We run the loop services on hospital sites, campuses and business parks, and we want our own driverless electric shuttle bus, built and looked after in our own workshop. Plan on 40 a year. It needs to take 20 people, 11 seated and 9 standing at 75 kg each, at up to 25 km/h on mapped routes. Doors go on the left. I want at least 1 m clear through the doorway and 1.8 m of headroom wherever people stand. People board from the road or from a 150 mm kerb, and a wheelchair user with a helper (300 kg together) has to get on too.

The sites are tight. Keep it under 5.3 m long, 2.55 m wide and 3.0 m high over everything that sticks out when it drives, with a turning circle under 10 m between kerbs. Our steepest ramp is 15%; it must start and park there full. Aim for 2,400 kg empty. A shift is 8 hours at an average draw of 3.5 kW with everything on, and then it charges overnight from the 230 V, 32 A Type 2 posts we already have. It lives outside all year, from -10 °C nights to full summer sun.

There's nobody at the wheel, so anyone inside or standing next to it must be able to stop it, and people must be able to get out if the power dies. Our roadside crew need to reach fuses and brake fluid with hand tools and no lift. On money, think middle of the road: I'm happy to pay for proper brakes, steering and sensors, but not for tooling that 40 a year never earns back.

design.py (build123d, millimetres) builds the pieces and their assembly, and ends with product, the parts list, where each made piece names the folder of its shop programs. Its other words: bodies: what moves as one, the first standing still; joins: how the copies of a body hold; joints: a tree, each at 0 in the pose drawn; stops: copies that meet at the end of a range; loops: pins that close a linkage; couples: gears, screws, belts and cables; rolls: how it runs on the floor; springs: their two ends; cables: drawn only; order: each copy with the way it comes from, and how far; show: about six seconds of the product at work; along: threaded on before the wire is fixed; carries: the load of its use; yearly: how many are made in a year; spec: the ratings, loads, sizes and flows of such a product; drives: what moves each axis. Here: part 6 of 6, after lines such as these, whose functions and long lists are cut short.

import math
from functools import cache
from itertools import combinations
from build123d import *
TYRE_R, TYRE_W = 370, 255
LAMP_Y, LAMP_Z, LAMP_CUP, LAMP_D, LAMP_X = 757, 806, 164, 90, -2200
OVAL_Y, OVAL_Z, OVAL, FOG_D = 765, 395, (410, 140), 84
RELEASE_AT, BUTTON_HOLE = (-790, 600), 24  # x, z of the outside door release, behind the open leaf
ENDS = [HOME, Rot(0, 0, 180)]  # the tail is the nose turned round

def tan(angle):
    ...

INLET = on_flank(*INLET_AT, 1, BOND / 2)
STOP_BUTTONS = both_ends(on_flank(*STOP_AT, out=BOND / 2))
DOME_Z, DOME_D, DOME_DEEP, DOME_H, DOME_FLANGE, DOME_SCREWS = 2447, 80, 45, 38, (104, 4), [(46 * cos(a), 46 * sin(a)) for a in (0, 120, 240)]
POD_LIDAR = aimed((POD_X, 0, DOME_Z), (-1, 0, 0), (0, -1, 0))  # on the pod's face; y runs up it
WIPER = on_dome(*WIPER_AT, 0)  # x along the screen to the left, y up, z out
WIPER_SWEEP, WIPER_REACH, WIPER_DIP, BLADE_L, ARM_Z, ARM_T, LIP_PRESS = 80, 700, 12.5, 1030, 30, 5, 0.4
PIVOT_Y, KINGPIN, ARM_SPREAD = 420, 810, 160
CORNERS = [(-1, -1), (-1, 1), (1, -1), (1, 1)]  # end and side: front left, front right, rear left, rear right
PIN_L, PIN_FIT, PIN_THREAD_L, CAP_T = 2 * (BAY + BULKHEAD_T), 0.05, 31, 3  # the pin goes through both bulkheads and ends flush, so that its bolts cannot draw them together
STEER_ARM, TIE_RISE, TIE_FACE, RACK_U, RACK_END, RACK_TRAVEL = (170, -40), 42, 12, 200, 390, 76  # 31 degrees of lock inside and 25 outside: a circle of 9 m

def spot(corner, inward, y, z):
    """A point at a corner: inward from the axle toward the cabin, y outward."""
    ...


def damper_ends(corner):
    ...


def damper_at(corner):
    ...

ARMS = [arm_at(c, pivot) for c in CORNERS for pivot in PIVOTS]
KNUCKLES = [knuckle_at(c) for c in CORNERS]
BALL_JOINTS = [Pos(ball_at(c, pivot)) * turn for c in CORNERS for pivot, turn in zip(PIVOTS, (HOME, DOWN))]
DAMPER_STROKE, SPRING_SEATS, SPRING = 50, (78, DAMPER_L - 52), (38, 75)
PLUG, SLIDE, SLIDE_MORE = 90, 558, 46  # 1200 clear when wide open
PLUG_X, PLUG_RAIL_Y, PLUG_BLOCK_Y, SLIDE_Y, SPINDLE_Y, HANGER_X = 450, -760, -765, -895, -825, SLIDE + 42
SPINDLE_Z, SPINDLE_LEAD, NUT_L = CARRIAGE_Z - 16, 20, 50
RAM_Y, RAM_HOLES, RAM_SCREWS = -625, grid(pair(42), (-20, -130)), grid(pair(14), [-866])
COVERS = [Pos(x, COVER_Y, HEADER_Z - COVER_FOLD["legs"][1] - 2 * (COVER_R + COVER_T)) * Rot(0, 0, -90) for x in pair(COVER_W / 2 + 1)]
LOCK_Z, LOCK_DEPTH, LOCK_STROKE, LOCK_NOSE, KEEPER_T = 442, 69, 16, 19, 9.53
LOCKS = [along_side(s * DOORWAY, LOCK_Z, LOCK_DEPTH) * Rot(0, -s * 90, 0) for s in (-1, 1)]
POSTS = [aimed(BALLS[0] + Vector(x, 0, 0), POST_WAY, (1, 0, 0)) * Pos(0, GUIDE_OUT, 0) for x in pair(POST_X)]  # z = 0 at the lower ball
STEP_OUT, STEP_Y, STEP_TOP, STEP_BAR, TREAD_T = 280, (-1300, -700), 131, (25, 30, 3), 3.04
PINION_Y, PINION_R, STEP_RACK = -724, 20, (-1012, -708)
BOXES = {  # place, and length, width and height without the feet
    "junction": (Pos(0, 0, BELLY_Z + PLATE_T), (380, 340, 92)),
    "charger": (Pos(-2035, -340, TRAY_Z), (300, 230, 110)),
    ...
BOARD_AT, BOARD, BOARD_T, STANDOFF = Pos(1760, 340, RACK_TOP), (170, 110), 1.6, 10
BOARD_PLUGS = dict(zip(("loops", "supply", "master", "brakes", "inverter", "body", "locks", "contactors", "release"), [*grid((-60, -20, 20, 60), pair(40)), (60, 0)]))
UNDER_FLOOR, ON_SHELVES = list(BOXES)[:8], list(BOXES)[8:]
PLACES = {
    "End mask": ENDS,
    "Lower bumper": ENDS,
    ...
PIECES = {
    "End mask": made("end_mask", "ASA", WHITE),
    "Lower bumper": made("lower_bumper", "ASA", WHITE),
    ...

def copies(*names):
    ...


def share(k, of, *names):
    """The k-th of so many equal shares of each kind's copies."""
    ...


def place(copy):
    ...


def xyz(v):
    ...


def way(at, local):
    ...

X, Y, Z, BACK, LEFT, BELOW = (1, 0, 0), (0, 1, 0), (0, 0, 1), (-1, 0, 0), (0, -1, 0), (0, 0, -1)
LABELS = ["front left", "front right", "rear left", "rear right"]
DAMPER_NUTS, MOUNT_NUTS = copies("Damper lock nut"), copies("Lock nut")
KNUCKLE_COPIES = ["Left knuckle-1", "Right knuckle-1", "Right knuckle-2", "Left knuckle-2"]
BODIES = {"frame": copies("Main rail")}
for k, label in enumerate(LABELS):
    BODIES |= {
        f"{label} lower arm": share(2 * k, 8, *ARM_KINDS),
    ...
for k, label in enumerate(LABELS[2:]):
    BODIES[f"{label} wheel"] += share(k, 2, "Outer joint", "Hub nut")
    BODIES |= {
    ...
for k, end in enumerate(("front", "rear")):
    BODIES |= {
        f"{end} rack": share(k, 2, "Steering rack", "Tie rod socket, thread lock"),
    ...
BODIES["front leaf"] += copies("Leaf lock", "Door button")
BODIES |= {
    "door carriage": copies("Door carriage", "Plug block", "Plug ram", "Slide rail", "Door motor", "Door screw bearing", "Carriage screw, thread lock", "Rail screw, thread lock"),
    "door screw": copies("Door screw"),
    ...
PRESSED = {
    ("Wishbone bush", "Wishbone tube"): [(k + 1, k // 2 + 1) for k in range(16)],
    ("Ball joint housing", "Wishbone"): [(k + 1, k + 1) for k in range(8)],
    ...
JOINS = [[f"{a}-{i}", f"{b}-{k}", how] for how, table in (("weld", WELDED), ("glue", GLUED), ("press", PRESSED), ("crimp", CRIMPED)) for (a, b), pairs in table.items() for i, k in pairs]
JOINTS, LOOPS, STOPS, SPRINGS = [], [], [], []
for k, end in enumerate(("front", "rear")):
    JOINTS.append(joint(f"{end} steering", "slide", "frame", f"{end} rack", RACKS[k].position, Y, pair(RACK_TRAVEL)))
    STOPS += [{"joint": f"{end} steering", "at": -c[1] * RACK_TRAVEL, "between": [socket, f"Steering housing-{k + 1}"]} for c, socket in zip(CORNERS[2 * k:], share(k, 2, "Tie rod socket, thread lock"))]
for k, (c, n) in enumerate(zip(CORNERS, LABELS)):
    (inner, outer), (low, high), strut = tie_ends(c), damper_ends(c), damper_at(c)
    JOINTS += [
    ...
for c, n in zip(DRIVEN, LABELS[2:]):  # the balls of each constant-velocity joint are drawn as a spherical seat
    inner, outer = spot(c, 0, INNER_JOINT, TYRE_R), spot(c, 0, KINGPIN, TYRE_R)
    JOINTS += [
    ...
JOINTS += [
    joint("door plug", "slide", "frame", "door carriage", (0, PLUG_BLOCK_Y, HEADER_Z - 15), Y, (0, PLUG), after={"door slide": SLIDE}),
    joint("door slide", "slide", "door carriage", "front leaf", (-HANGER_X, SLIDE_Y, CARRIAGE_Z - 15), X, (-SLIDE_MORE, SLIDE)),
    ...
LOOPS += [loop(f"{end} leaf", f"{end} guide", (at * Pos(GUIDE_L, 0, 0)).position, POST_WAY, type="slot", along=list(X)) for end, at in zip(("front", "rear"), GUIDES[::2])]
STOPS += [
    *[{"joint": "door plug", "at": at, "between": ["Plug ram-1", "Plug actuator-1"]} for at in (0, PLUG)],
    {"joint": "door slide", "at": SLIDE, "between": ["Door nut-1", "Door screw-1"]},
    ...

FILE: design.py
COUPLES = [
    {"follows": "door screw", "drive": "door slide", "ratio": 360 / SPINDLE_LEAD, "between": ["Door screw-1", "Door nut-1"], "unit": True},
    {"follows": "rear leaf slide", "drive": "door screw", "ratio": SPINDLE_LEAD / 360, "between": ["Door nut-2", "Door screw-1"], "unit": True},
    {"follows": "step pinion", "drive": "step", "ratio": math.degrees(1 / PINION_R), "between": ["Step pinion-1", "Step rack-1"], "unit": True},
]
DRIVES = [
    # 85 and 220 N m through 12:1, shared by the differential: it parks laden on 15%, and a start there has still to be shown; 180 rpm is 25 km/h
    *[{"joint": f"{n} drive", "by": ["Drive unit-1", f"Drive output-{k + 1}"], "rated": 490, "peak": 1270, "speed": 1080, "brake": True} for k, n in enumerate(LABELS[2:])],
    *[{"joint": f"{end} steering", "by": [f"Steering housing-{k + 1}", f"Steering rack-{k + 1}"], "rated": 6000, "peak": 10000, "speed": 70} for k, end in enumerate(("front", "rear"))],
    {"joint": "door plug", "by": ["Plug actuator-1", "Plug ram-1"], "rated": 400, "peak": 600, "speed": 60, "brake": True},
    # the sensitive edges turn the leaves back, and the motor's current is held to 150 N while they close
    {"joint": "door slide", "by": ["Door motor-1", "Door screw-1"], "rated": 280, "peak": 500, "speed": 200},
    *[{"joint": f"{end} lock", "by": [f"Door lock-{k + 1}", f"Door bolt-{k + 1}"], "rated": 8, "peak": 25, "speed": 100} for k, end in enumerate(("front", "rear"))],
    {"joint": "step", "by": ["Step motor-1", "Step pinion-1"], "rated": 450, "peak": 700, "speed": 42, "brake": True},
    {"joint": "wiper", "by": ["Wiper motor-1", "Wiper spindle-1"], "rated": 12, "peak": 30, "speed": 200},
]

# ---------------------------------------------------------------- cables
# Each is a loom of two cores or more, but for the single poles of packs, charger, inverter and motor; plugs and the clips every 250 are left out
ORANGE, LOOM, AIR = "#e8650c rubber", "black rubber", "#2f6fc0 plastic"


def run(body, d, *corners):
    """The points of a cable that lies on one body: straights, with bends of 3.3 diameters."""
    points = [Vector(c) for c in corners]
    ways = [(b - a).normalized() for a, b in zip(points, points[1:])]
    runs = [(b - a).length * (0.98 if k in (0, len(ways) - 1) else 0.49) for k, (a, b) in enumerate(zip(points, points[1:]))]
    through = [[body, xyz(points[0]), xyz(ways[0])]]
    for k, point in enumerate(points[1:-1]):
        cut = min(3.3 * d * tan(ways[k].get_angle(ways[k + 1]) / 2), runs[k], runs[k + 1])
        through += [[body, xyz(point - ways[k] * cut), xyz(ways[k])], [body, xyz(point + ways[k + 1] * cut), xyz(ways[k + 1])]]
    return [*through, [body, xyz(points[-1]), xyz(ways[-1])]]


def lead(d, finish, *corners, on="frame", then=()):
    """A cable on one body; a free loop may lead on from there to points on others."""
    return {"d": d, "finish": finish, "through": [*run(on, d, *corners), *then]}


def brake_line(k, *corners):
    """Pipe to the bulkhead, then a hanging hose: 420 of it for a span of 340 at full lock and rebound. The leads of the wheel speed sensor and the parking lock are tied to both."""
    c, n = CORNERS[k], LABELS[k]
    out = (0, c[1], 0)
    hose = [[f"{n} lower arm", xyz(spot(c, -105, 590, 320)), list(out)], *[[f"{n} knuckle", xyz(spot(c, *p)), list(out)] for p in ((-45, 735, 445), (-128, KINGPIN + 28, TYRE_R))]]
    return lead(8, LOOM, *corners, spot(c, -170, 410, 445), spot(c, -170, 445, 445), then=hose)


def speed_lead(k):
    return lead(4, LOOM, *[(KNUCKLES[k] * Pos(x, 0, z)).position for x, z in ((-97, 38), (-41, 38), (-41, 56))], on=f"{LABELS[k]} knuckle")


def air_line(k, *corners):
    c = CORNERS[k]
    seat = (damper_at(c) * Pos(0, 0, SPRING_SEATS[1] + 3)).position
    return lead(6, AIR, *corners, spot(c, 115, 340, 830), spot(c, 115, 420, 830), then=[[f"{LABELS[k]} damper rod", xyz(seat - Vector(57 * c[0], 0, 0)), [c[0], 0, 0]]])


def plug(name):
    return (BOARD_AT * Pos(*BOARD_PLUGS[name], STANDOFF + BOARD_T)).position


def up_hoop(end):
    """From a cabin stop button up the back of the door hoop."""
    return [(end * x, y, z) for x, y, z in ((738, 1005, 1800), (738, 975, 2230), (738, 925, 2310))]


def bowden(shift, *corners):
    """From a release, up the front door hoop and round the post's bracket, to the plug actuator."""
    x, y, z = -800 - shift, -597 + shift / 4, 2440 + shift
    return lead(5, LOOM, *corners, (-738 - shift, -1005, 1800), (-738 - shift, -985, 2110), (x, -965, 2190), (x, -965, 2270), (x, -900, 2320), (x, -900, z), (x, y, z), (3 * shift - 20, y, z), (3 * shift - 20, y, 2347), (3 * shift - 20, RAM_Y, 2347))


LAMP_BACK = -LAMP_X - 82
# Rails:
#   230 V, 32 A: inlet to charger, with the pilot and the plug lock's cores; its earth is bonded to the chassis. The 77 V rail floats, under the insulation monitor.
#   77 V, 900 A peak: four fused packs in parallel (35 mm2 a pole), main fuse and contactors in the junction box, then 95 mm2 to the inverter and the motor.
#     Fused branches of the junction box: charger 100 A on 25 mm2, converter 40 A on 6 mm2, climate unit 40 A on 10 mm2. Each pack reports its cells and thermistors there on CAN.
#     In frost the charger first feeds the heating mats, which lie across the modules' poles, while the modules' own contactors keep the cells cut off.
#   12 V, 165 A: converter and the backup battery beside it, joined by 50 mm2 a pole, 0.45 long. Fused feeds of 2 x 16 mm2 to each rack (60 A, own driver, CAN; 0.5 V lost at the rear)
#     and to the controllers (50 A); 2 x 6 mm2 to the brake pressure unit (35 A, CAN) and the air supply (25 A, CAN); sounder (4 A, CAN).
# Drivers and inputs:
#   traction motor and resolver: inverter, on CAN. Wheel speeds and parking locks: brake pressure unit. Strut heights: air supply, by leads tied to the air lines.
#   Any of the four stop buttons drops both safety relays of the interlock board until the master controller resets them. That opens the contactors, takes the inverter's torque off,
#   cuts door, plug and step at the body controller, lets the spring brake fall in and the door bolts draw back, and has the pressure unit brake all four wheels; the racks hold the course.
#   Behind those relays the master controller switches the contactors alone (to charge or heat, parked), and the brake release with the door bolts once door and step are home and the inlet is empty.
#   door motor, plug actuator, step motor and wiper motor with their encoders, step mat, sensitive edges, lamps, signs and ultrasonic sensors: body controller. Five lidars, two cameras and the aerial: driving computer.
CABLES = [
    *[lead(4, ORANGE, (e * 850, s * 880, 258.9), (e * 650, s * 880, 258.9)) for e, s in CORNERS],  # flat link between two modules, with their CAN
    *[lead(4, ORANGE, (e * 850, s * 420, 258.9), (e * 523.5, s * 420, 258.9)) for e, s in CORNERS],  # flat lead from the outer module to its grommet
    *[lead(4, ORANGE, (e * x, s * 932.2, 150.8), (e * x, s * 932.2, 200)) for e, s in CORNERS for x in (566, 934)],  # heating mat to its module
    lead(16, LOOM, (-2120, -95, 354), (-2120, -95, 540), (-2120, 110, 540), (-2120, 110, 452.5)),  # converter to backup battery, plus
    lead(16, "#8b8f94 rubber", (-2080, -95, 354), (-2080, -95, 540), (-2080, 110, 540), (-2080, 110, 452.5)),  # converter to backup battery, minus
    *[speed_lead(k) for k in range(4)],  # wheel speed sensor, from its plug on the caliper
    bowden(0, (-777, -950, 1640), (-810, -950, 1640), (-810, -950, 1710)),  # from the release knob
    bowden(12, (RELEASE_AT[0], -1003.3, 602), (RELEASE_AT[0], -965, 604), (RELEASE_AT[0], -965, 670), (-750, -1022, 760), (-750, -1040, 880), (-750, -1040, 1560)),  # from the outside release
    lead(6, LOOM, (768, 950, 1649), (768, 950, 1720), *up_hoop(1), (738, 925, 2500), (738, 760, 2500), (-738, 760, 2500), (-738, 925, 2500), *up_hoop(-1)[::-1], (-768, 950, 1720), (-768, 950, 1649)),  # stop loops
    *[lead(6, LOOM, (e * LAMP_BACK, -LAMP_Y, 826), (e * 2035, -LAMP_Y, 826), (e * 2035, -LAMP_Y, 935), (e * 2035, LAMP_Y, 935), (e * 2035, LAMP_Y, 826), (e * LAMP_BACK, LAMP_Y, 826)) for e in (-1, 1)],  # lamp to lamp
    *[lead(4, LOOM, (e * LAMP_BACK, s * 761, 786), (e * 2090, s * 761, 786), (e * 2090, s * 761, 690), (e * 2200, s * 761, 690), (e * 2200, s * 761, OVAL_Z), (e * 2307, s * 761, OVAL_Z)) for e, s in CORNERS],  # daytime and reversing lamps
    *[lead(4, LOOM, (-LAMP_BACK, s * 777, LAMP_Z), (-2060, s * 777, LAMP_Z), (-2060, s * 777, 900), (-1880, s * 777, 900), (-1880, s * 905, 900), (-1880, s * 905, 1066), (-1712, s * 905, 1066), (-1712, s * 1060.7, 1066)) for s in (-1, 1)],  # front side markers
    *[lead(4, LOOM, (e * 2060, s * 720, 2258), (e * 2060, s * 720, 2350), (e * 2060, s * 765, 2350), (e * 2060, s * 765, 2412), (e * 2133.5, s * 765, 2412)) for e, s in CORNERS],  # end outline lamps
    lead(16, ORANGE, (2147, -35, 404.4), (2147, -35, 690), (1930, -35, 690), (1930, -35, 575)),  # inverter to motor
    lead(16, ORANGE, (2147, 15, 404.4), (2147, 15, 690), (1930, 15, 690), (1930, 15, 575)),  # inverter to motor
    lead(16, ORANGE, (2147, 65, 404.4), (2147, 65, 690), (1930, 65, 690), (1930, 65, 575)),  # inverter to motor
    lead(16, ORANGE, (180, 170, 170), (180, 240, 170), (1960, 240, 170), (1960, 240, 290), (1960, 360, 290), (2120, 360, 290), (2120, 160, 290)),  # junction box to inverter
    lead(16, ORANGE, (190, 80, 170), (260, 80, 170), (260, 200, 170), (1960, 200, 170), (1960, 200, 310), (1960, 320, 310), (2080, 320, 310), (2080, 159.9, 310)),  # junction box to inverter
    lead(10, ORANGE, (-516, -420, 256.8), (-516, -420, 292), (-516, -280, 292), (-520, -240, 290), (-520, -160, 290), (-520, -160, 210), (-190, -160, 210)),  # pack 1 to junction box
    lead(10, ORANGE, (-484, -420, 256.8), (-484, -420, 292), (-484, -280, 292), (-480, -240, 290), (-480, -140, 290), (-480, -140, 210), (-190, -140, 210)),  # pack 1 to junction box
    lead(10, ORANGE, (-516, 420, 256.8), (-516, 420, 292), (-516, 280, 292), (-520, 240, 290), (-520, -100, 290), (-520, -100, 210), (-190, -100, 210)),  # pack 2 to junction box
    lead(10, ORANGE, (-484, 420, 256.8), (-484, 420, 292), (-484, 280, 292), (-480, 240, 290), (-480, -60, 290), (-480, -60, 210), (-190, -60, 210)),  # pack 2 to junction box
    lead(10, ORANGE, (484, -420, 256.8), (484, -420, 292), (484, -280, 292), (480, -240, 290), (480, -160, 290), (480, -160, 210), (190, -160, 210)),  # pack 3 to junction box
    lead(10, ORANGE, (516, -420, 256.8), (516, -420, 292), (516, -280, 292), (520, -240, 290), (520, -140, 290), (520, -140, 210), (190, -140, 210)),  # pack 3 to junction box
    lead(10, ORANGE, (484, 420, 256.8), (484, 420, 292), (484, 280, 292), (480, 240, 290), (480, 160, 290), (480, 160, 210), (190, 160, 210)),  # pack 4 to junction box
    lead(10, ORANGE, (516, 420, 256.8), (516, 420, 292), (516, 280, 292), (520, 240, 290), (520, 160, 290), (520, 160, 190), (190, 160, 190)),  # pack 4 to junction box
    lead(6, LOOM, (-500, -480, 256.8), (-500, -480, 308), (-500, -380, 308), (-560, -340, 290), (-560, -120, 290), (-560, -120, 230), (-190, -120, 230)),  # pack 1: cell monitors
    lead(6, LOOM, (-500, 480, 256.8), (-500, 480, 308), (-500, 380, 308), (-560, 340, 290), (-560, 140, 290), (-560, 140, 230), (-190, 140, 230)),  # pack 2: cell monitors
    lead(6, LOOM, (500, -480, 256.8), (500, -480, 308), (500, -380, 308), (560, -340, 290), (560, -120, 290), (560, -120, 230), (190, -120, 230)),  # pack 3: cell monitors
    lead(6, LOOM, (500, 480, 256.8), (500, 480, 308), (500, 380, 308), (560, 340, 290), (560, 140, 290), (560, 140, 230), (190, 140, 230)),  # pack 4: cell monitors
    lead(12, ORANGE, (-150, 986.6, 562.9), (-150, 920, 559.9), (-150, 920, 230), (-150, 800, 230), (-260, 800, 230), (-260, 960, 230), (-1160, 960, 230), (-1160, 360, 230), (-1400, 360, 230), (-1400, 360, 370), (-1400, 0, 370), (-1900, 0, 370), (-1900, -225, 370)),  # mains, in conduit, from the inlet to the charger
    lead(5, "#7fae2a rubber", (-2000, -455, 330), (-2000, -500, 330), (-2040, -500, 330), (-2040, -500, 286.4)),  # protective earth from the charger to the chassis
    lead(10, ORANGE, (-1885, -240, 330), (-1840, -240, 330), (-1840, -240, 170), (-1840, -60, 170), (-190, -60, 170)),  # charger to junction box, plus
    lead(10, ORANGE, (-1885, -280, 330), (-1840, -280, 330), (-1840, -80, 330), (-1760, -80, 330), (-1760, -80, 170), (-190, -80, 170)),  # charger to junction box, minus
    lead(12, ORANGE, (-190, -40, 190), (-1460, -40, 190), (-1460, -40, 290), (-1905, -40, 290)),  # junction box to converter
    lead(14, ORANGE, (-190, -40, 210), (-1200, -40, 210), (-1200, -40, 670), (-1200, -160, 670), (-1700, -160, 670), (-1700, -160, 1004.8)),  # junction box to climate unit
    lead(16, LOOM, (-1920, -160, 354.4), (-1920, -160, 410), (-1478.9, -160, 410)),  # 12 V to the front rack
    lead(16, LOOM, (-1905, -140, 310), (-1820, -140, 310), (-1820, -140, 170), (-1820, -240, 170), (1240, -240, 170), (1240, -240, 410), (1421.1, -240, 410)),  # 12 V to the rear rack
    lead(16, LOOM, (-1905, -120, 310), (-1760, -120, 310), (-1760, -120, 170), (-1760, -220, 170), (1840, -220, 170), (1840, -220, 930), (1840, 580, 930), (1840, 580, 1042), (1720, 580, 1042), (1720, 175, 1042)),  # 12 V to the controllers
    lead(10, LOOM, (-2165, -40, 290), (-2280, -40, 290), (-2280, 360, 290), (-2145, 360, 290)),  # 12 V to the brake pressure unit
    lead(10, LOOM, (-1905, -60, 290), (-1460, -60, 290), (-1460, -200, 290), (-1460, -200, 170), (1860, -200, 170), (1860, -200, 290), (1860, -280, 290), (2073, -280, 290)),  # 12 V to the air supply
    lead(5, LOOM, (-2165, -40, 310), (-2240, -40, 310), (-2240, 220, 310), (-2175, 220, 310)),  # 12 V and CAN to the sounder
    lead(6, LOOM, (1840, 45, 1050), (1840, -15, 1050)),  # 12 V and CAN
    lead(9, LOOM, (1860, -165, 1050), (1860, -230, 1050)),  # 12 V and Ethernet
    lead(6, LOOM, plug("supply"), (1700, 380, 1130), (1700, 160, 1130), (1700, 160, 1054.8)),  # 12 V to the interlock board
    lead(6, LOOM, plug("master"), (1740, 300, 1130), (1780, 300, 1130), (1780, -40, 1130), (1780, -40, 1059.8)),  # reset, the two enables and the relays' status
    lead(6, LOOM, plug("contactors"), (1820, 380, 1050), (1820, 600, 1050), (1820, 600, 930), (1400, 600, 930), (1400, 240, 930), (1400, 240, 230), (160, 240, 230), (160, 170, 230)),  # contactor coils
    lead(6, LOOM, plug("release"), (1820, 340, 1070), (1820, 620, 1070), (1820, 620, 930), (1820, 0, 930), (1820, 0, 520)),  # brake release
    lead(4, LOOM, plug("inverter"), (1780, 300, 1130), (1780, 580, 1130), (1860, 580, 1130), (1860, 580, 910), (1860, -120, 910), (2080, -120, 910), (2080, -120, 404.4)),  # torque off
    lead(4, LOOM, plug("body"), (1780, 380, 1050), (1840, 380, 1050), (1840, 175, 1050)),  # cut-off of door, plug and step
    lead(4, LOOM, plug("brakes"), (1740, 380, 1060), (1740, 600, 1060), (1860, 600, 1060), (1860, 600, 890), (1860, 180, 890), (1860, 180, 850), (1400, 180, 850), (1400, 180, 250), (-220, 180, 250), (-220, 180, 170), (-1820, 180, 170), (-1820, 180, 290), (-1820, 380, 290), (-1925, 380, 290)),  # stop line to the service brakes
    lead(4, LOOM, plug("locks"), (1820, 300, 1110), (1880, 300, 1110), (1880, 580, 1110), (1880, 580, 910), (1880, 160, 910), (1880, 160, 850), (1400, 160, 850), (1400, -200, 850), (1400, -200, 330), (1260, -200, 330), (1260, -360, 330), (1195, -400, 327), (1195, -990, 327), (930, -990, 327), (930, -973, 446), (775, -973, 446)),  # rear door bolt
    lead(4, LOOM, (768, -959, 445.5), (768, -940, 445.5), (950, -940, 445), (950, -1000, 327), (1205, -1000, 327), (1205, -420, 327), (1280, -360, 330), (1280, -240, 330), (1280, -240, 210), (1280, -200, 210), (-1260, -200, 210), (-1260, -200, 330), (-1260, -360, 330), (-1195, -400, 327), (-1195, -990, 327), (-930, -990, 327), (-930, -973, 446), (-775, -973, 446)),  # on to the front door bolt
    lead(6, LOOM, plug("loops"), (1700, 300, 1050), (1620, 300, 1050), (1620, 860, 1050), (1620, 860, 1470), (1740, 860, 1470), (1740, 940, 1470), (1733.8, 985.4, 1470.7), (1733.8, 1010.4, 1470.7)),  # stop loops
    lead(6, LOOM, (1723.1, 1020.7, 1471), (1694.1, 1021.5, 1471), (1640, 1020, 1470), (1640, 1020, 1910), (1640, 900, 1910), (1640, 900, 2490), (750, 900, 2490), (750, 925, 2440), *[(750, y, z) for _, y, z in up_hoop(1)[::-1]], (810, 950, 1710), (810, 950, 1640), (777, 950, 1640)),  # stop loops
    lead(6, LOOM, (-777, 950, 1640), (-810, 950, 1640), (-810, 950, 1710), (-750, 1005, 1800), (-750, 975, 2230), (-750, 925, 2310), (-750, 925, 2390), (-780, 900, 2450), (-1580, 900, 2450), (-1580, 900, 2390), (-1580, -860, 2390), (-1740, -860, 2390), (-1740, -860, 1470), (-1740, -940, 1470), (-1733.8, -985.4, 1470.7), (-1733.8, -1010.4, 1470.7)),  # stop loops
    lead(6, LOOM, (1820, -160, 1059.8), (1820, -160, 1130), (1820, -580, 1130), (1820, -580, 910), (1820, -140, 910), (2080, -140, 910), (2080, -140, 404.4)),  # CAN to the inverter
    lead(6, LOOM, (2080, 159.9, 390), (2080, 180, 390), (2004.8, 180, 390)),  # resolver and winding temperature
    lead(5, LOOM, (2100, -160, 310), (2100, -260, 310)),  # CAN to the air supply
    lead(6, LOOM, (1800, -160, 1059.8), (1800, -160, 1130), (1800, -580, 1130), (1800, -580, 930), (1460, -580, 930), (1460, -260, 930), (1460, -260, 439.2)),  # CAN to the rear rack
    lead(6, LOOM, (1354.2, -100, 470), (1200, -100, 470), (1200, -100, 230), (190, -100, 230)),  # CAN to the junction box
    lead(6, LOOM, (-190, -60, 190), (-1200, -60, 190), (-1200, -60, 390), (-1377, -60, 390)),  # CAN to the front rack
    lead(6, LOOM, (-1478.9, 0, 410), (-1860, 0, 410), (-1860, 360, 410), (-1925, 360, 410)),  # CAN to the brake pressure unit
    lead(5, LOOM, (-2145, 360, 310), (-2260, 360, 310), (-2260, -240, 310), (-2185, -240, 310)),  # CAN to the charger
    lead(5, LOOM, (-2140, -225, 290), (-2140, -175, 290)),  # CAN to the converter
    lead(5, LOOM, (-1920, -175, 310), (-1920, -200, 310), (-1760, -200, 310), (-1760, -200, 930), (-1760, -160, 930), (-1760, -160, 1004.8)),  # CAN to the climate unit
    brake_line(0, (-1925, 360, 350), (-1840, 360, 350), (-1840, -280, 350), (-1840, -280, 450), (-1840, -360, 450)),  # front left brake
    brake_line(1, (-1925, 360, 390), (-1840, 360, 390), (-1840, 280, 390), (-1840, 280, 450), (-1840, 360, 450)),  # front right brake
    brake_line(2, (-1925, 360, 290), (-1840, 360, 290), (-1840, 220, 290), (-1840, 220, 170), (160, 220, 170), (160, 220, 230), (1460, 220, 230), (1460, -240, 230), (1460, -240, 170), (1840, -240, 170), (1840, -240, 450), (1840, -360, 450)),  # rear left brake
    brake_line(3, (-1925, 360, 310), (-1840, 360, 310), (-1840, 200, 310), (-1840, 200, 170), (160, 200, 170), (160, 200, 230), (1440, 200, 230), (1440, 200, 290), (1840, 200, 290), (1840, 280, 290), (1840, 280, 450), (1840, 360, 450)),  # rear right brake
    air_line(0, (2073, -300, 290), (1820, -300, 290), (1820, -200, 290), (1480, -200, 290), (1480, -200, 190), (-1400, -200, 190), (-1400, -200, 830), (-1400, -340, 830)),  # front left strut
    air_line(1, (2073, -280, 310), (2040, -280, 310), (2040, 220, 310), (2040, 220, 170), (1460, 220, 170), (1460, 220, 250), (-1220, 220, 250), (-1220, 220, 710), (-1400, 220, 710), (-1400, 340, 710), (-1400, 340, 830)),  # front right strut
    air_line(2, (2100, -260, 410), (2100, -200, 410), (1840, -200, 410), (1840, -200, 830), (1420, -200, 830), (1420, -340, 830)),  # rear left strut
    air_line(3, (2100, -260, 390), (2100, -180, 390), (2100, -180, 830), (1420, -180, 830), (1420, 340, 830)),  # rear right strut
    lead(6, LOOM, (1660, -430, 1090), (1660, -880, 1090), (1660, -880, 2470), (1660, -720, 2470), (-1760, -720, 2470), (-1760, -860, 2470), (-1760, -860, 1130), (-2090, -860, 1130), (-2090, -1098, 1130), (-2142.5, -1098, 1130)),  # Ethernet and supply to a corner lidar
    lead(6, LOOM, (1660, -240, 1099.8), (1660, -240, 1130), (1660, 920, 1130), (1620, 920, 1130), (1620, 920, 2510), (1620, 760, 2510), (-1600, 760, 2510), (-1600, 860, 2510), (-1600, 860, 1130), (-2090, 860, 1130), (-2090, 1098, 1130), (-2142.5, 1098, 1130)),  # Ethernet and supply to a corner lidar
    lead(6, LOOM, (1880, -420, 1099.8), (1880, -420, 1130), (1880, -860, 1130), (2090, -860, 1130), (2090, -1098, 1130), (2142.5, -1098, 1130)),  # Ethernet and supply to a corner lidar
    lead(6, LOOM, (1880, -240, 1099.8), (1880, -240, 1130), (1880, 860, 1130), (2090, 860, 1130), (2090, 1098, 1130), (2142.5, 1098, 1130)),  # Ethernet and supply to a corner lidar
    lead(5, LOOM, (1640, -420, 1099.8), (1640, -420, 1130), (1640, -880, 1130), (1640, -880, 2490), (1640, -740, 2490), (-2000, -740, 2490), (-2000, -740, 2430), (-2000, 0, 2430), (-2080, 0, 2430), (-2110, -3.5, 2420), (-2230, -3.5, 2420), (POD_LIDAR * Pos(0, 0, -DOME_DEEP - 25)).position, (POD_LIDAR * Pos(0, 0, -DOME_DEEP)).position),  # Ethernet and supply to the dome lidar
    lead(4, LOOM, (1660, -430, 1070), (1660, -900, 1070), (1660, -900, 2490), (1660, -720, 2490), (-2000, -720, 2490), (-2000, 140, 2490), (-2000, 140, 2430), (-2140, 140, 2430), (-2140, 100, 2430), (-2135, 60, 2420), (-2135, 3.5, 2420), (-2215, 3.5, 2420), (-2215, 3.5, 2500), (-2121, 0, 2512), (-2121, 0, 2557)),  # aerial
    lead(5, LOOM, (1660, -420, 1099.8), (1660, -420, 1130), (1660, -860, 1130), (1660, -860, 2450), (1660, -720, 2450), (-780, -720, 2450), (-780, -720, 2410), (-780, -880, 2410), (-745, -920, 2410), (-745, -960, 2369), (-745, -1006, 2373)),  # Ethernet and supply to a side camera
    lead(5, LOOM, (1640, -240, 1099.8), (1640, -240, 1130), (1640, 900, 1130), (1600, 900, 1130), (1600, 900, 2470), (780, 900, 2470), (780, 820, 2470), (780, 820, 2410), (780, 880, 2410), (745, 920, 2410), (745, 960, 2369), (745, 1006, 2373)),  # Ethernet and supply to a side camera
    lead(7, LOOM, (1660, 60, 1050), (1620, 60, 1050), (1620, 60, 1110), (1620, -900, 1110), (1620, -900, 2530), (1620, -740, 2530), (930, -740, 2530), (930, -740, 2400), then=[["door carriage", [860, SPINDLE_Y, SPINDLE_Z], list(BACK)]]),  # door motor and encoder
    lead(5, LOOM, (1680, 60, 1054.8), (1680, 60, 1130), (1680, -900, 1130), (1680, -900, 2470), (1680, -680, 2470), (0, -680, 2470), (0, -600, 2470), (0, -600, 2430), (0, -599, 2400), (0, -599, 2347.2), (0, -625, 2347.2)),  # plug actuator
    lead(6, LOOM, (1840, 60, 1054.8), (1840, 60, 1130), (1840, -600, 1130), (1840, -600, 930), (1400, -600, 930), (1400, -220, 930), (1400, -220, 250), (200, -220, 250), (200, -220, 290), (200, -380, 290), (200, -380, 170), (200, -697, 170)),  # step motor
    lead(4, LOOM, (240, -724, 185), (270, -724, 185), (270, -645, 190), (-220, -645, 190), (-220, -560, 190), then=run("step", 4, (-60, -720, 137), (-60, -1024, 136))),  # step mat, through a rolling loop
    lead(6, LOOM, (1700, 60, 1054.8), (1700, 60, 1130), (1700, -900, 1130), (1700, -900, 2450), (1700, -680, 2450), (-2000, -680, 2450), (-2000, -360, 2450), (-2120, -360, 2450), (-2120, -360, 2390), (-2120, -400, 2390), (-2120.2, -433.3, 2382.2), (-2118.2, -468.3, 2382.2)),  # wiper motor
    lead(6, LOOM, (1840, 175, 1030), (1840, 860, 1030), (1840, 860, 2410), (2060, 860, 2410), (2060, 660, 2410), (2060, 660, 2258)),  # rear sign
    lead(6, LOOM, (2060, -360, 2258), (2060, -360, 2330), (1940, -360, 2330), (1940, -360, 2258.5)),  # cabin screen
    lead(6, LOOM, (2060, -660, 2258), (2060, -660, 2330), (1740, -660, 2330), (1740, -660, 2450), (-1980, -660, 2450), (-1980, -660, 2410), (-2060, -660, 2410), (-2060, -660, 2258)),  # front sign
    lead(4, LOOM, (1720, 60, 1054.8), (1720, 60, 1130), (1720, -900, 1130), (1720, -900, 2510), (1720, -680, 2510), (400, -680, 2510), (400, -680, 2550), (400, 340, 2550), (400, 340, 2430), (400, 330, 2400), (400, 330, 2367)),  # cabin lamps
    lead(4, LOOM, (1740, 60, 1054.8), (1740, 60, 1130), (1740, -900, 1130), (1740, -900, 2490), (1740, -680, 2490), (-400, -680, 2490), (-400, -680, 2550), (-400, 340, 2550), (-400, 340, 2430), (-400, 330, 2400), (-400, 330, 2367)),  # cabin lamps
    lead(6, LOOM, (1680, 175, 1030), (1680, 620, 1030), (1800, 620, 1030), (1800, 620, 930), (1400, 620, 930), (1400, 620, 970), (1400, 200, 970), (1400, 200, 250), (-1220, 200, 250), (-1220, 200, 690), (-1220, -180, 690), (-2040, -180, 690), (-2040, -740, 690), (-2040, -740, 810), (-2118, -740, 810)),  # lamps of one end
    lead(6, LOOM, (1860, 160, 1030), (1900, 160, 1030), (1900, 600, 1030), (1900, 600, 910), (2040, 600, 910), (2040, 740, 910), (2040, 740, 810), (2118, 740, 810)),  # lamps of one end
    lead(4, LOOM, (1760, 60, 1054.8), (1760, 60, 1130), (1760, -920, 1130), (1720, -920, 1130), (1720, -920, 1070), (1720, -980, 1070), (1712, -1020, 1066), (1712, -1060.7, 1066)),  # rear side marker
    lead(4, LOOM, (1720, 160, 1054.8), (1720, 160, 1070), (1720, 980, 1070), (1712, 1020, 1066), (1712, 1060.7, 1066)),  # rear side marker
    lead(4, LOOM, (-2175, 220, 350), (-2200, 220, 350), (-2200, -780, 350), (-2200, -780, 630), (-2300, -780, 630), (-2330, -775, 632), (-2355.5, -775, 632)),  # 12 V and CAN to an ultrasonic sensor
    lead(4, LOOM, (-2160, 264, 350), (-2160, 780, 350), (-2160, 780, 630), (-2300, 780, 630), (-2330, 775, 632), (-2355.5, 775, 632)),  # 12 V and CAN to an ultrasonic sensor
    lead(4, LOOM, (2200, -480, 390), (2200, -780, 390), (2200, -780, 630), (2300, -780, 630), (2330, -775, 632), (2355.5, -775, 632)),  # 12 V and CAN to an ultrasonic sensor
    lead(4, LOOM, (2223, -280, 410), (2240, -280, 410), (2240, 780, 410), (2240, 780, 630), (2300, 780, 630), (2330, 775, 632), (2355.5, 775, 632)),  # 12 V and CAN to an ultrasonic sensor
]


# ---------------------------------------------------------------- order of assembly
def named(things):
    return [c for t in things for c in (copies(t) if t in PLACES else [t])]


def put(direction, travel, *things):
    """One step: whole kinds or single copies, from one direction."""
    return [{"put": named(things), "from": xyz(direction), "travel": travel}]


def fit(local, travel, *things):
    """Each copy comes from a direction of its own piece; those that come the same way share a step."""
    steps = {}
    for copy in named(things):
        steps.setdefault(tuple(way(place(copy), local)), []).append(copy)
    return [step for direction, group in steps.items() for step in put(direction, travel, *group)]


def outside(axis, travel, *things):
    """Each copy comes from its own side (axis 1) or end (axis 0) of the vehicle."""
    sign = lambda copy: math.copysign(1, tuple(place(copy).position)[axis])
    return [step for s in (-1, 1) for group in [[c for c in named(things) if sign(c) == s]] if group for step in put(Vector((X, Y)[axis]) * s, travel, *group)]


def lead_in(things, *moves):
    """One step with several straight moves, from the place outward."""
    return [{"put": named(things), "path": [xyz(move) for move in moves]}]


def reach(local, travel, onward, *things):
    """As fit, with further moves; their x and y count toward the copy's own end and side."""
    steps = {}
    for copy in named(things):
        end, side = (math.copysign(1, c) for c in tuple(place(copy).position)[:2])
        steps.setdefault((tuple(c * travel for c in way(place(copy), local)), *[(x * end, y * side, z) for x, y, z in onward]), []).append(copy)
    return [step for moves, group in steps.items() for step in lead_in(group, *moves)]


def singly(local, travel, *things):
    return [step for copy in named(things) for step in fit(local, travel, copy)]


def each(how, direction, travel, *things):
    return [step for thing in things for step in how(direction, travel, thing)]


def first(*things):
    return [{"put": named(things)}]


def pour(*things):
    return [{"put": named([thing]), "in_place": "poured"} for thing in things]


def group(name, *steps):
    return [{"group": name, "steps": [s for part in steps for s in part]}]


def screws(*things):
    return fit(Z, 60, *things)


def wishbone(k):
    lugs = share(k - 1, 8, "Damper lug") if k % 2 else []
    bushes = share(k, 8, "Wishbone bush")
    return group(f"wishbone {k + 1}", first(f"Wishbone-{k + 1}"), put(way(ARMS[k], LEFT), 60, f"Wishbone tube-{k + 1}"), put(Z, 60, *lugs) if lugs else [], fit(Z, 40, *bushes),
                 put(way(BALL_JOINTS[k], Z), 60, *share(k, 8, "Ball joint housing", "Ball joint stud")))


def pivot(k):
    """The arm lies loose between the bulkheads; shims take up its play, and the pin goes through from the vehicle's end."""
    end, side = CORNERS[k // 2]
    return [*put((0, side, 0), 120, *share(k, 8, "Pivot shim")), *put((end, 0, 0), PIN_L + 20, f"Pivot pin-{k + 1}")]


def corner(k):
    """The knuckle goes in on its lower arm; the upper arm and the strut follow."""
    (end, side), mine = CORNERS[k], lambda *names: share(k, 4, *names)
    out, (low_nut, high_nut) = Vector(0, side, 0), mine("Ball joint nut")
    shaft = share(k - 2, 2, "Outer joint", "Joint cage", "Half shaft", "Joint boot", "Plunge ring", "Inner joint") if k > 1 else []
    return [*wishbone(2 * k), *wishbone(2 * k + 1), *group(
        f"corner {k + 1}", first(KNUCKLE_COPIES[k]), put(out, 120, *mine("Hub bearing", "Hub flange")), put(-out, 60, *mine("Knuckle bolt, thread lock")[:4]),
        put(out, 120, *mine("Brake disc")), put(way(KNUCKLES[k], BACK), 120, *mine("Brake caliper")), put(-out, 60, *mine("Knuckle bolt, thread lock")[4:]),
        put(BELOW, 90, f"@wishbone {2 * k + 1}"), lead_in([low_nut], (0, 0, 30), -out * 150), put(Z, 70, *mine("Tie rod", "Tie rod stud", "Tie rod socket, thread lock")), fit(Z, 30, *mine("Tie rod nut")),
        put(-out, 300, *shaft) + put(out, 60, f"Hub nut-{k - 1}") if shaft else []),
        *put(out, 700, f"@corner {k + 1}"), *pivot(2 * k), *lead_in([f"@wishbone {2 * k + 2}"], (0, 0, 90), out * 750), *pivot(2 * k + 1), *lead_in([high_nut], (0, 0, -26), -out * 120, (300 * end, 0, 0)),
        lead_in(mine("Damper body", "Damper rod", "Road spring"), -out * 420, (0, 0, 700), (900 * end, 0, 0))[0] | {"turn": {"at": xyz(damper_ends(CORNERS[k])[0]), "axis": [side, 0, 0], "angle": 16}}]


def pack(k):
    mine = lambda name: share(k, 4, name)
    return [*group(f"lid {k + 1}", first(*mine("Battery lid")), singly(Z, 20, *mine("Lid grommet"))),
            *group(f"pack {k + 1}", first(*mine("Battery tray")), put(Z, 130, *mine("Battery end")), put(Z, 130, *mine("Heating mat")), put(Z, 130, *mine("Battery module")), put(Z, 30, f"@lid {k + 1}")), *put(BELOW, 300, f"@pack {k + 1}")]


def leaf(k):
    mine = lambda name: share(k, 2, name)
    trim = [*mine("Leaf pull"), *(copies("Leaf lock", "Door button") if k == 0 else [])]
    return [*group(f"leaf {k + 1}", first(*mine("Leaf stile")), put(Y, 60, *mine("Leaf rail")), put(Y, 60, *mine("Leaf track"), *mine("Lock keeper")), put((1 - 2 * k, 0, 0), 40, *mine("Track stop")), put(Y, 60, *mine("Leaf hanger")), put(Y, 60, *mine("Hanger bar")),
                   put(LEFT, 60, *mine("Leaf seal"), *mine("Jamb seal")), put(BELOW, 40, *mine("Sill seal")), put(LEFT, 40, *mine("Leaf surround"), *mine("Leaf kick panel")), pour(*mine("Leaf glass bed")),
                   put(LEFT, 40, *mine("Leaf glass")), put(LEFT, 40, *trim)), *lead_in([f"@leaf {k + 1}"], (610 - 1220 * k, 0, 0), (0, -400, 0))]


def guide(k):
    low, high = share(k, 2, "Guide arm")
    return [*group(f"guide {k + 1}", first(f"Guide post-{k + 1}"), put(way(POSTS[k], BELOW), 60, low), put(way(POSTS[k], Z), 120, high), fit(Z, 40, *share(k, 2, "Guide roller")), fit(BELOW, 30, *share(k, 2, "Post bearing"))),
            *put(way(POSTS[k], (1 - 2 * k, 0, 0)), 300, f"@guide {k + 1}")]


def clinched(copy):
    """A deck or shelf with its nuts pressed in."""
    name, number = copy.split("-")
    return group(copy.lower(), first(copy), put(BELOW, 10, *[f"Clinch nut-{i}" for i, k in PRESSED["Clinch nut", name] if k == int(number)]))


def fascia(k):
    """With its cups and lamps it is the service panel of an end."""
    out, lamps = way(ENDS[k], BACK), copies(("Headlamp", "Tail lamp")[k])
    return [*group(f"fascia {k + 1}", first(f"Fascia-{k + 1}"), put(out, 220, *share(k, 2, "Left lamp cup", "Right lamp cup", "Nose ring")), put(out, 220, *lamps), fit(Z, 80, *share(k, 2, "Lamp nut")),
                   fit(BELOW, 80, *share(k, 2, "Grille baffle"))), *put(out, 300, f"@fascia {k + 1}")]


def pillar(k):
    return [*group(f"pillar {k + 1}", first(f"Left pillar panel-{k + 1}"), put(way(STOP_BUTTONS[k], Z), 60, *share(k, 2, "Stop button base", "Stop button head")), fit(BELOW, 60, f"Panel nut-{k + 5}")),
            *put(way(ENDS[k], LEFT), 300, f"@pillar {k + 1}")]


def with_aside(steps, blocks, shift):
    return [{**step, "aside": {block: xyz(shift(block)) for block in blocks}} for step in steps]

PLUG_SCREWS, RAIL_SCREWS, LARGE_NUTS = [copies("Plug rail screw, thread lock")[k::5] for k in range(5)], copies("Rail screw, thread lock"), copies("Large rivet nut")
UNIT_SCREWS = dict(zip(BOXES, (copies("Unit screw, thread lock", "Shelf screw, thread lock")[4 * k:4 * k + 4] for k in range(len(BOXES)))))
box_screws = lambda *names: reach(Z, 400, [(800, 0, 0)], *[c for name in names for c in UNIT_SCREWS[name]])
TOP_LUGS = [c for k in range(1, 8, 2) for c in share(k, 8, "Damper lug")]
ORDER = [
    # chassis and cage, on the welding jig
    *first("Main rail-1"), *put(Z, 100, "Step bearer"), *put(BELOW, 150, "Main rail-2"), *put(Z, 100, "Door bearer", "End bearer", "Bulkhead", "Front equipment plate", "Rear equipment plate"),
    *outside(1, 100, "Sill rail", "Edge rail"), *put(BELOW, 150, "Sill rib", "Step cheek"), *put(BELOW, 150, "Step shelf"), *outside(0, 100, "Bumper beam"), *fit(BACK, 100, "Bumper rib"), *put(Z, 100, "Torque lug", "Pole plate", "Hatch frame"),
    *outside(1, 150, "Pivot gusset"), *outside(1, 150, "Tower beam"), *put(BELOW, 60, *TOP_LUGS), *each(put, Z, 100, "Seat post", "Seat link", "Seat rail", "Seat wing", "Seat tie", "Shelf beam", "Shelf rail", "Screen beam"), *outside(1, 400, "Wheel house wall"),
    *fit(Y, 1200, "Door hoop", "Waist hoop", "Screen hoop"), *put(BELOW, 150, "Door beam", "Ceiling beam", "Sign rail"), *put(BELOW, 700, "Ceiling spine", "Ceiling batten", "End batten"),
    *outside(1, 100, *copies("Centre stringer")[:4], *[c for k in (0, 1) for c in share(k, 2, "Quarter stringer")[:2]], "Pillar stringer"),
    *put(Z, 100, *copies("Centre stringer")[4:], *[c for k in (0, 1) for c in share(k, 2, "Quarter stringer")[2:]]),
    *put(LEFT, 100, "Bench bracket"), *put(Z, 100, "Bench rail"), *outside(0, 60, "Handrail bracket"), *outside(0, 100, "Post bracket"), *fit(Y, 100, "Handrail"), *put(Y, 100, "Lock bracket"),
    *outside(1, 100, "Side brace"), *put(Z, 300, "Back rail"), *put(BELOW, 150, "Lamp bracket"), *fit(BACK, 300, "Screen stay", "Lidar plate"), *outside(0, 100, "Screen rail"),
    *fit(Z, 200, *LARGE_NUTS[:24], *LARGE_NUTS[28:]), *fit(Z, 500, *LARGE_NUTS[24:28]), *fit(Z, 500, "Small rivet nut"), *put(BELOW, 300, "Head seal"), *outside(1, 60, *copies("Lead bung")[4:]),
    # drive, steering and the four corners
    *group("belly", first("Belly plate"), put(Z, 30, "Junction box"), screws(*UNIT_SCREWS["junction"])), *put(BELOW, 200, "@belly"), *screws("Belly screw, thread lock"),
    *put(X, 900, "Drive unit", "Drive output"), *[step for k in (0, 1) for step in put(Y, 1400, *share(k, 2, "Steering housing", "Steering rack"))], *singly(Z, 45, "Mount bolt"), *singly(Z, 30, *MOUNT_NUTS), *screws("Torque bolt, thread lock"),
    *put(BELOW, 800, "Arch liner"), *[step for k in range(4) for step in corner(k)], *singly(Z, 20, "Pivot washer"), *singly(Z, 35, "Pivot bolt, thread lock"),
    *singly(Z, 90, *copies("Damper bolt")[::2]), *singly(Z, 40, *DAMPER_NUTS[::2]), *reach(Z, 85, [(0, 80, 0), (0, 0, 400)], *copies("Damper bolt")[1::2]), *reach(Z, 40, [(0, 80, 0), (0, 0, 400)], *DAMPER_NUTS[1::2]),
    # under the floor
    *put(BELOW, 120, "Step motor", "Step pinion"), *screws("Step motor screw, thread lock"),
    *group("step", first("Step nose"), put(Y, 60, "Step side"), put(Z, 60, "Step rung"), outside(0, 40, "Step shoe"), put(Z, 40, "Step tread"), put(Z, 40, "Step rack", "Step mat"), screws("Step rack screw, thread lock"), outside(0, 40, "Step track")),
    *put(BELOW, 120, "@step"), *screws("Step screw"), *[step for k in range(4) for step in pack(k)], *screws("Pack screw, thread lock"),
    *reach(Z, 360, [(800, 0, 0)], "Charger", "Converter", "Brake pressure unit", "Inverter", "Sounder", "Air supply"), *box_screws(*[name for name in UNDER_FLOOR[1:] if name != "backup"]), *reach(Z, 400, [(800, 0, 0)], "Earth stud"),
    # cabin
    *lead_in(["Floor end-1"], (620, 0, 0), (0, -2200, 0)), *lead_in(["Floor end-2"], (-620, 0, 0), (0, -2200, 0)), *put(LEFT, 2200, "Floor centre"), *put(Z, 60, "Floor hatch"), *put(Z, 60, "Hatch washer"), *screws("Hatch screw, lock patch"), *put(LEFT, 2200, "Toe board"), *outside(1, 150, "Deck wing"),
    *[step for k, (end, side) in enumerate(((-1, 1), (-1, -1), (1, -1), (1, 1))) for step in lead_in([f"Shelf wing-{k + 1}"], (0, 0, 30), (0, -150 * side, 0), (1500 * end, 0, 0))],
    *[step for copy in copies("Front shelf", "Rear shelf", "Seat deck", "Bench deck") for step in clinched(copy)],
    *lead_in(["@front shelf-1"], (0, 0, 30), (-1500, 0, 0)), *lead_in(["@rear shelf-1"], (0, 0, 30), (1500, 0, 0)), *put(Z, 30, "Loom grommet"), *put(BELOW, 900, "Exhaust duct"),
    *[step for k, s in ((1, 1), (2, -1)) for step in lead_in([f"@seat deck-{k}"], (0, 0, 20), (1180 * s, 0, 0), (0, -2200, 0))], *put(Z, 500, "@bench deck-1"), *put(LEFT, 2200, "Back wall"),
    *reach(Z, 100, [(800, 0, 0)], "Climate unit", "Driving computer", "Master controller", "Body controller"), *box_screws("climate", "computer", "master", "body"), *put(Z, 30, "Board standoff"), *put(Z, 30, "Interlock board"), *screws("Board screw"),
    *reach(Z, 100, [(800, 0, 0)], "First aid box", "Extinguisher"), *box_screws("first aid", "extinguisher"),
    *lead_in(copies("Seat shell")[8:], (0, 0, 620), (0, -750, 0), (-3200, 0, 0)), *reach(Z, 620, [(1600, 0, 0)], *copies("Seat shell")[:8]), *put(Z, 700, "Seat washer"), *put(Z, 700, "Seat screw, lock patch"), *put(Z, 700, "Seat cushion"),
    *reach(Z, 60, [(0, 0, 600)], "Back cushion"),
    *put(BELOW, 100, "Destination sign", "Cabin screen"), *screws("Sign screw, thread lock"), *fit(Z, 250, "Cabin stop button", "Door release"), *fit(BELOW, 50, *copies("Panel nut")[1:4]),
    *put(BELOW, 500, "Ceiling liner"), *put(BELOW, 600, "Ceiling lamp"),
    *[step for k in (0, 1) for step in (*group(f"pole {k + 1}", first(f"Grab pole-{k + 1}"), fit(BELOW, 30, *share(k, 2, "Pole flange"))), *lead_in([f"@pole {k + 1}"], (0, 120, 0), (0, 0, 2400)))], *reach(Z, 550, [(0, 200, 0)], "Pole screw, thread lock"), *lead_in(["Floor screw, thread lock"], (0, 0, 900), (0, -1500, 0)),
    *lead_in(["Ceiling end-1"], (0, 0, -800), (-1700, 0, 0)), *lead_in(["Ceiling end-2"], (0, 0, -800), (1700, 0, 0)),
    # door gear
    *group("door gear", first("Door header"), *[put(BELOW, 40, *share(k, 2, "Plug rail", "Plug block")) for k in (0, 1)], screws(*PLUG_SCREWS[3], *PLUG_SCREWS[4]),
           with_aside(screws(*PLUG_SCREWS[2]), copies("Plug block")[::2], lambda block: (0, PLUG, 0)), with_aside(screws(*PLUG_SCREWS[0], *PLUG_SCREWS[1]), copies("Plug block"), lambda block: (0, PLUG, 0)), put(BELOW, 40, "Plug actuator", "Plug ram"), screws("Actuator screw, thread lock"),
           put(BELOW, 40, "Door carriage"), screws("Carriage screw, thread lock"), put(BELOW, 40, "Slide rail", "Slide block"), screws(*RAIL_SCREWS[2:11]),
           with_aside(screws(*RAIL_SCREWS[:2], *RAIL_SCREWS[11:13]), copies("Slide block"), lambda block: (math.copysign(300, -place(block).position.X), 0, 0)), put(BELOW, 40, "Door motor", "Door screw bearing", "Door screw", "Door nut"), screws(*RAIL_SCREWS[13:])),
    *lead_in(["@door gear"], (0, 0, -15), (0, 330, 0), (0, 0, -800), (-3400, 0, 0)), *reach(Z, 98, [(0, -250, 0), (-300, 0, 0), (0, 0, -300)], "Header screw, thread lock"), *guide(0), *guide(1), *reach(Z, 20, [(0, -60, 0), (-300, 0, 0)], "Post screw, thread lock"),
    *[step for k in (0, 1) for step in lead_in(share(k, 2, "Door lock", "Door bolt"), Vector(way(LOCKS[k], BELOW)) * 74, (0, 250, 0))], *screws(*copies("Panel nut")[7:]),
    *group("ramp", first("Ramp"), *[put(Z, 40, *share(k, 2, "Hinge foot", "Hinge leaf")) for k in (0, 1)], put(BELOW, 20, "Threshold"), put(BELOW, 20, "Ramp mat")), *lead_in(["@ramp"], (0, 0, 1), (0, -1300, 0)),
    *[step for k, (end, side) in enumerate(((-1, 1), (1, 1), (1, -1), (-1, -1))) for step in lead_in(share(k, 4, "Lining cheek"), (0, -45 * side, 0), (1200 * end, 0, 0))],
    *[step for hood in copies("Electronics hood") for step in reach(Z, 200, [(800, 0, 0)], hood)], *reach(Z, 300, [(800, 0, 0)], "Hood screw, thread lock"), *put(BACK, 900, "Front pillar lining"), *put(X, 900, "Rear pillar lining"),
    # skins and glass
    *pour("Door hoop bed", "Waist hoop bed", "Screen hoop bed", "Centre stringer bed", "Quarter stringer bed", "Edge rail bed", "Left brace bed", "Right brace bed", "Lower screen bed", "Upper screen bed", "Sill rib bed", "Bumper rib bed"),
    *group("surround", first("Left window surround-1"), fit(Z, 60, "Outside release"), fit(BELOW, 60, "Panel nut-7")),
    *put(Z, 300, "Roof"), *put(Z, 300, "Roof cap"), *put(LEFT, 200, "@surround"), *put(Y, 200, "Left window surround-2"), *fit(Y, 200, "Right window surround"), *fit(LEFT, 200, "Centre panel", "Door header panel", "Sill cover"), *fit(LEFT, 200, "Sill panel"),
    *put(LEFT, 100, "Sill flap", "Drip rail"), *pillar(0), *pillar(1), *fit(Y, 300, "Right pillar panel"), *fit(BACK, 400, "End mask-2", "Lower bumper"),
    *group("mask", first("End mask-1"), fit(BELOW, 60, "Wiper saddle"), put(way(WIPER, BELOW), 80, "Wiper motor", "Wiper spindle"), fit(Z, 60, "Panel nut-1")), *put(BACK, 400, "@mask"),
    *fit(Z, 100, "Charging inlet"), *lead_in(["Inlet nut"], Vector(way(INLET, BELOW)) * 80, (0, -2400, 0)),
    *fit(BACK, 100, "Screen surround", "Bumper oval", "Sensor bezel", "Rear reflector"), *fascia(0), *fascia(1), *screws("Lamp sleeve"), *screws("Lamp screw, lock patch"), *fit(BACK, 100, "Left fascia horn", "Right fascia horn", "Ultrasonic sensor"),
    *pour("Windscreen bed", "Left quarter bed", "Right quarter bed", "Centre glass bed"), *fit(BACK, 100, "Windscreen"), *fit(Z, 120, "Fog lamp", "Reversing lamp", "Number plate", "Clearance lamp", "Side marker"), *fit(Z, 30, "Plate cap"),
    *fit(Z, 30, "Large blanking plug", "Small blanking plug"),
    *fit(LEFT, 100, "Left quarter glass", "Centre glass"), *fit(Y, 100, "Right quarter glass"), *fit(Z, 60, "Side camera"), *leaf(0), *leaf(1), *reach(Z, 40, [(-300, 0, 0), (0, 0, -60), (0, 400, 0)], "Hanger screw, thread lock", "Door nut screw, thread lock"),
    *[step for k, at in enumerate(COVERS) for step in lead_in([f"Door cover-{k + 1}"], (0, 0, -3), (0, 120, 0), (0, 0, -400), (-at.position.X, 0, 0), (0, -1000, 0))], *screws("Cover screw, thread lock"),
    # sensors, wiper and wheels
    *each(fit, LEFT, 100, "Left lidar shield", "Left lidar bracket"), *each(fit, Y, 100, "Right lidar shield", "Right lidar bracket"), *screws("Bracket sleeve"), *screws("Bracket screw, thread lock"), *outside(1, 150, *copies("Lead bung")[:4]), *outside(1, 150, "Lidar"),
    *put(BELOW, 30, "Lidar washer"), *screws("Lidar screw, thread lock"),
    *group("pod", first("Roof pod"), outside(1, 30, "Pod cheek"), put(Z, 30, "Pod lid"), put(Z, 30, "Pod mast")), *put((-0.6, 0, 0.8), 200, "@pod"), *put(Z, 60, "Roof antenna"), *fit(Z, 80, "Dome lidar"), *screws("Dome screw"),
    *group("wiper", first("Wiper arm"), fit(BELOW, 40, "Wiper blade"), fit(Z, 30, "Wiper nut-2")), *put(way(WIPER, Z), 35, "@wiper"), *fit(Z, 30, "Wiper nut-1"),
    *[step for k, c in enumerate(CORNERS) for step in put((0, c[1], 0), 400, *share(k, 4, "Wheel", "Tyre", "Centre cap"))], *screws("Wheel bolt"), *put(BELOW, 250, "Backup battery"), *screws(*UNIT_SCREWS["backup"]),
]

product = {
    "name": "Driverless electric shuttle bus",
    "yearly": 40,
    "pieces": PIECES,
    "bodies": BODIES,
    "joins": JOINS,
    "joints": JOINTS,
    "stops": STOPS,
    "loops": LOOPS,
    "couples": COUPLES,
    "springs": SPRINGS,
    "drives": DRIVES,
    "rolls": {"along": list(BACK), "wheels": [[f"{n} wheel", f"Tyre-{k + 1}"] for k, n in enumerate(LABELS)]},
    "carries": [{"on": ["Step tread-1"], "newtons": 2950}, {"on": copies("Seat shell"), "newtons": 11 * 750}, {"on": copies("Floor centre", "Floor end"), "newtons": 9 * 750}],
    "cables": CABLES,
    "order": ORDER,
    "show": [
        {"move": {"step": STEP_OUT, "door slide": SLIDE}, "seconds": 1.5},
        {"move": {"door plug": PLUG}, "seconds": 0.6},
        {"move": {"front lock": LOCK_STROKE, "rear lock": LOCK_STROKE}, "seconds": 0.2},
        {"light": True, "move": {"front steering": RACK_TRAVEL, "rear steering": RACK_TRAVEL, "wiper": WIPER_SWEEP, **{f"{n} suspension": 0.6 for n in LABELS}}, "seconds": 1},  # at lock the leaning wheels rise by 4
        {"move": {"front steering": 0, "rear steering": 0, "wiper": 0, **{f"{n} suspension": 0 for n in LABELS}}, "seconds": 1},
        {"move": {"roll": 2300}, "seconds": 2.5},
        {"move": {"front lock": 0, "rear lock": 0}, "seconds": 0.2},
        {"move": {"door plug": 0}, "seconds": 0.6},
        {"move": {"step": 0, "door slide": 0}, "seconds": 1.5},
    ],
    "spec": {"grams": 2400000, "volts": 77, "watts": 3500, "run_hours": 8, "use": "vehicle, outdoor"},
}
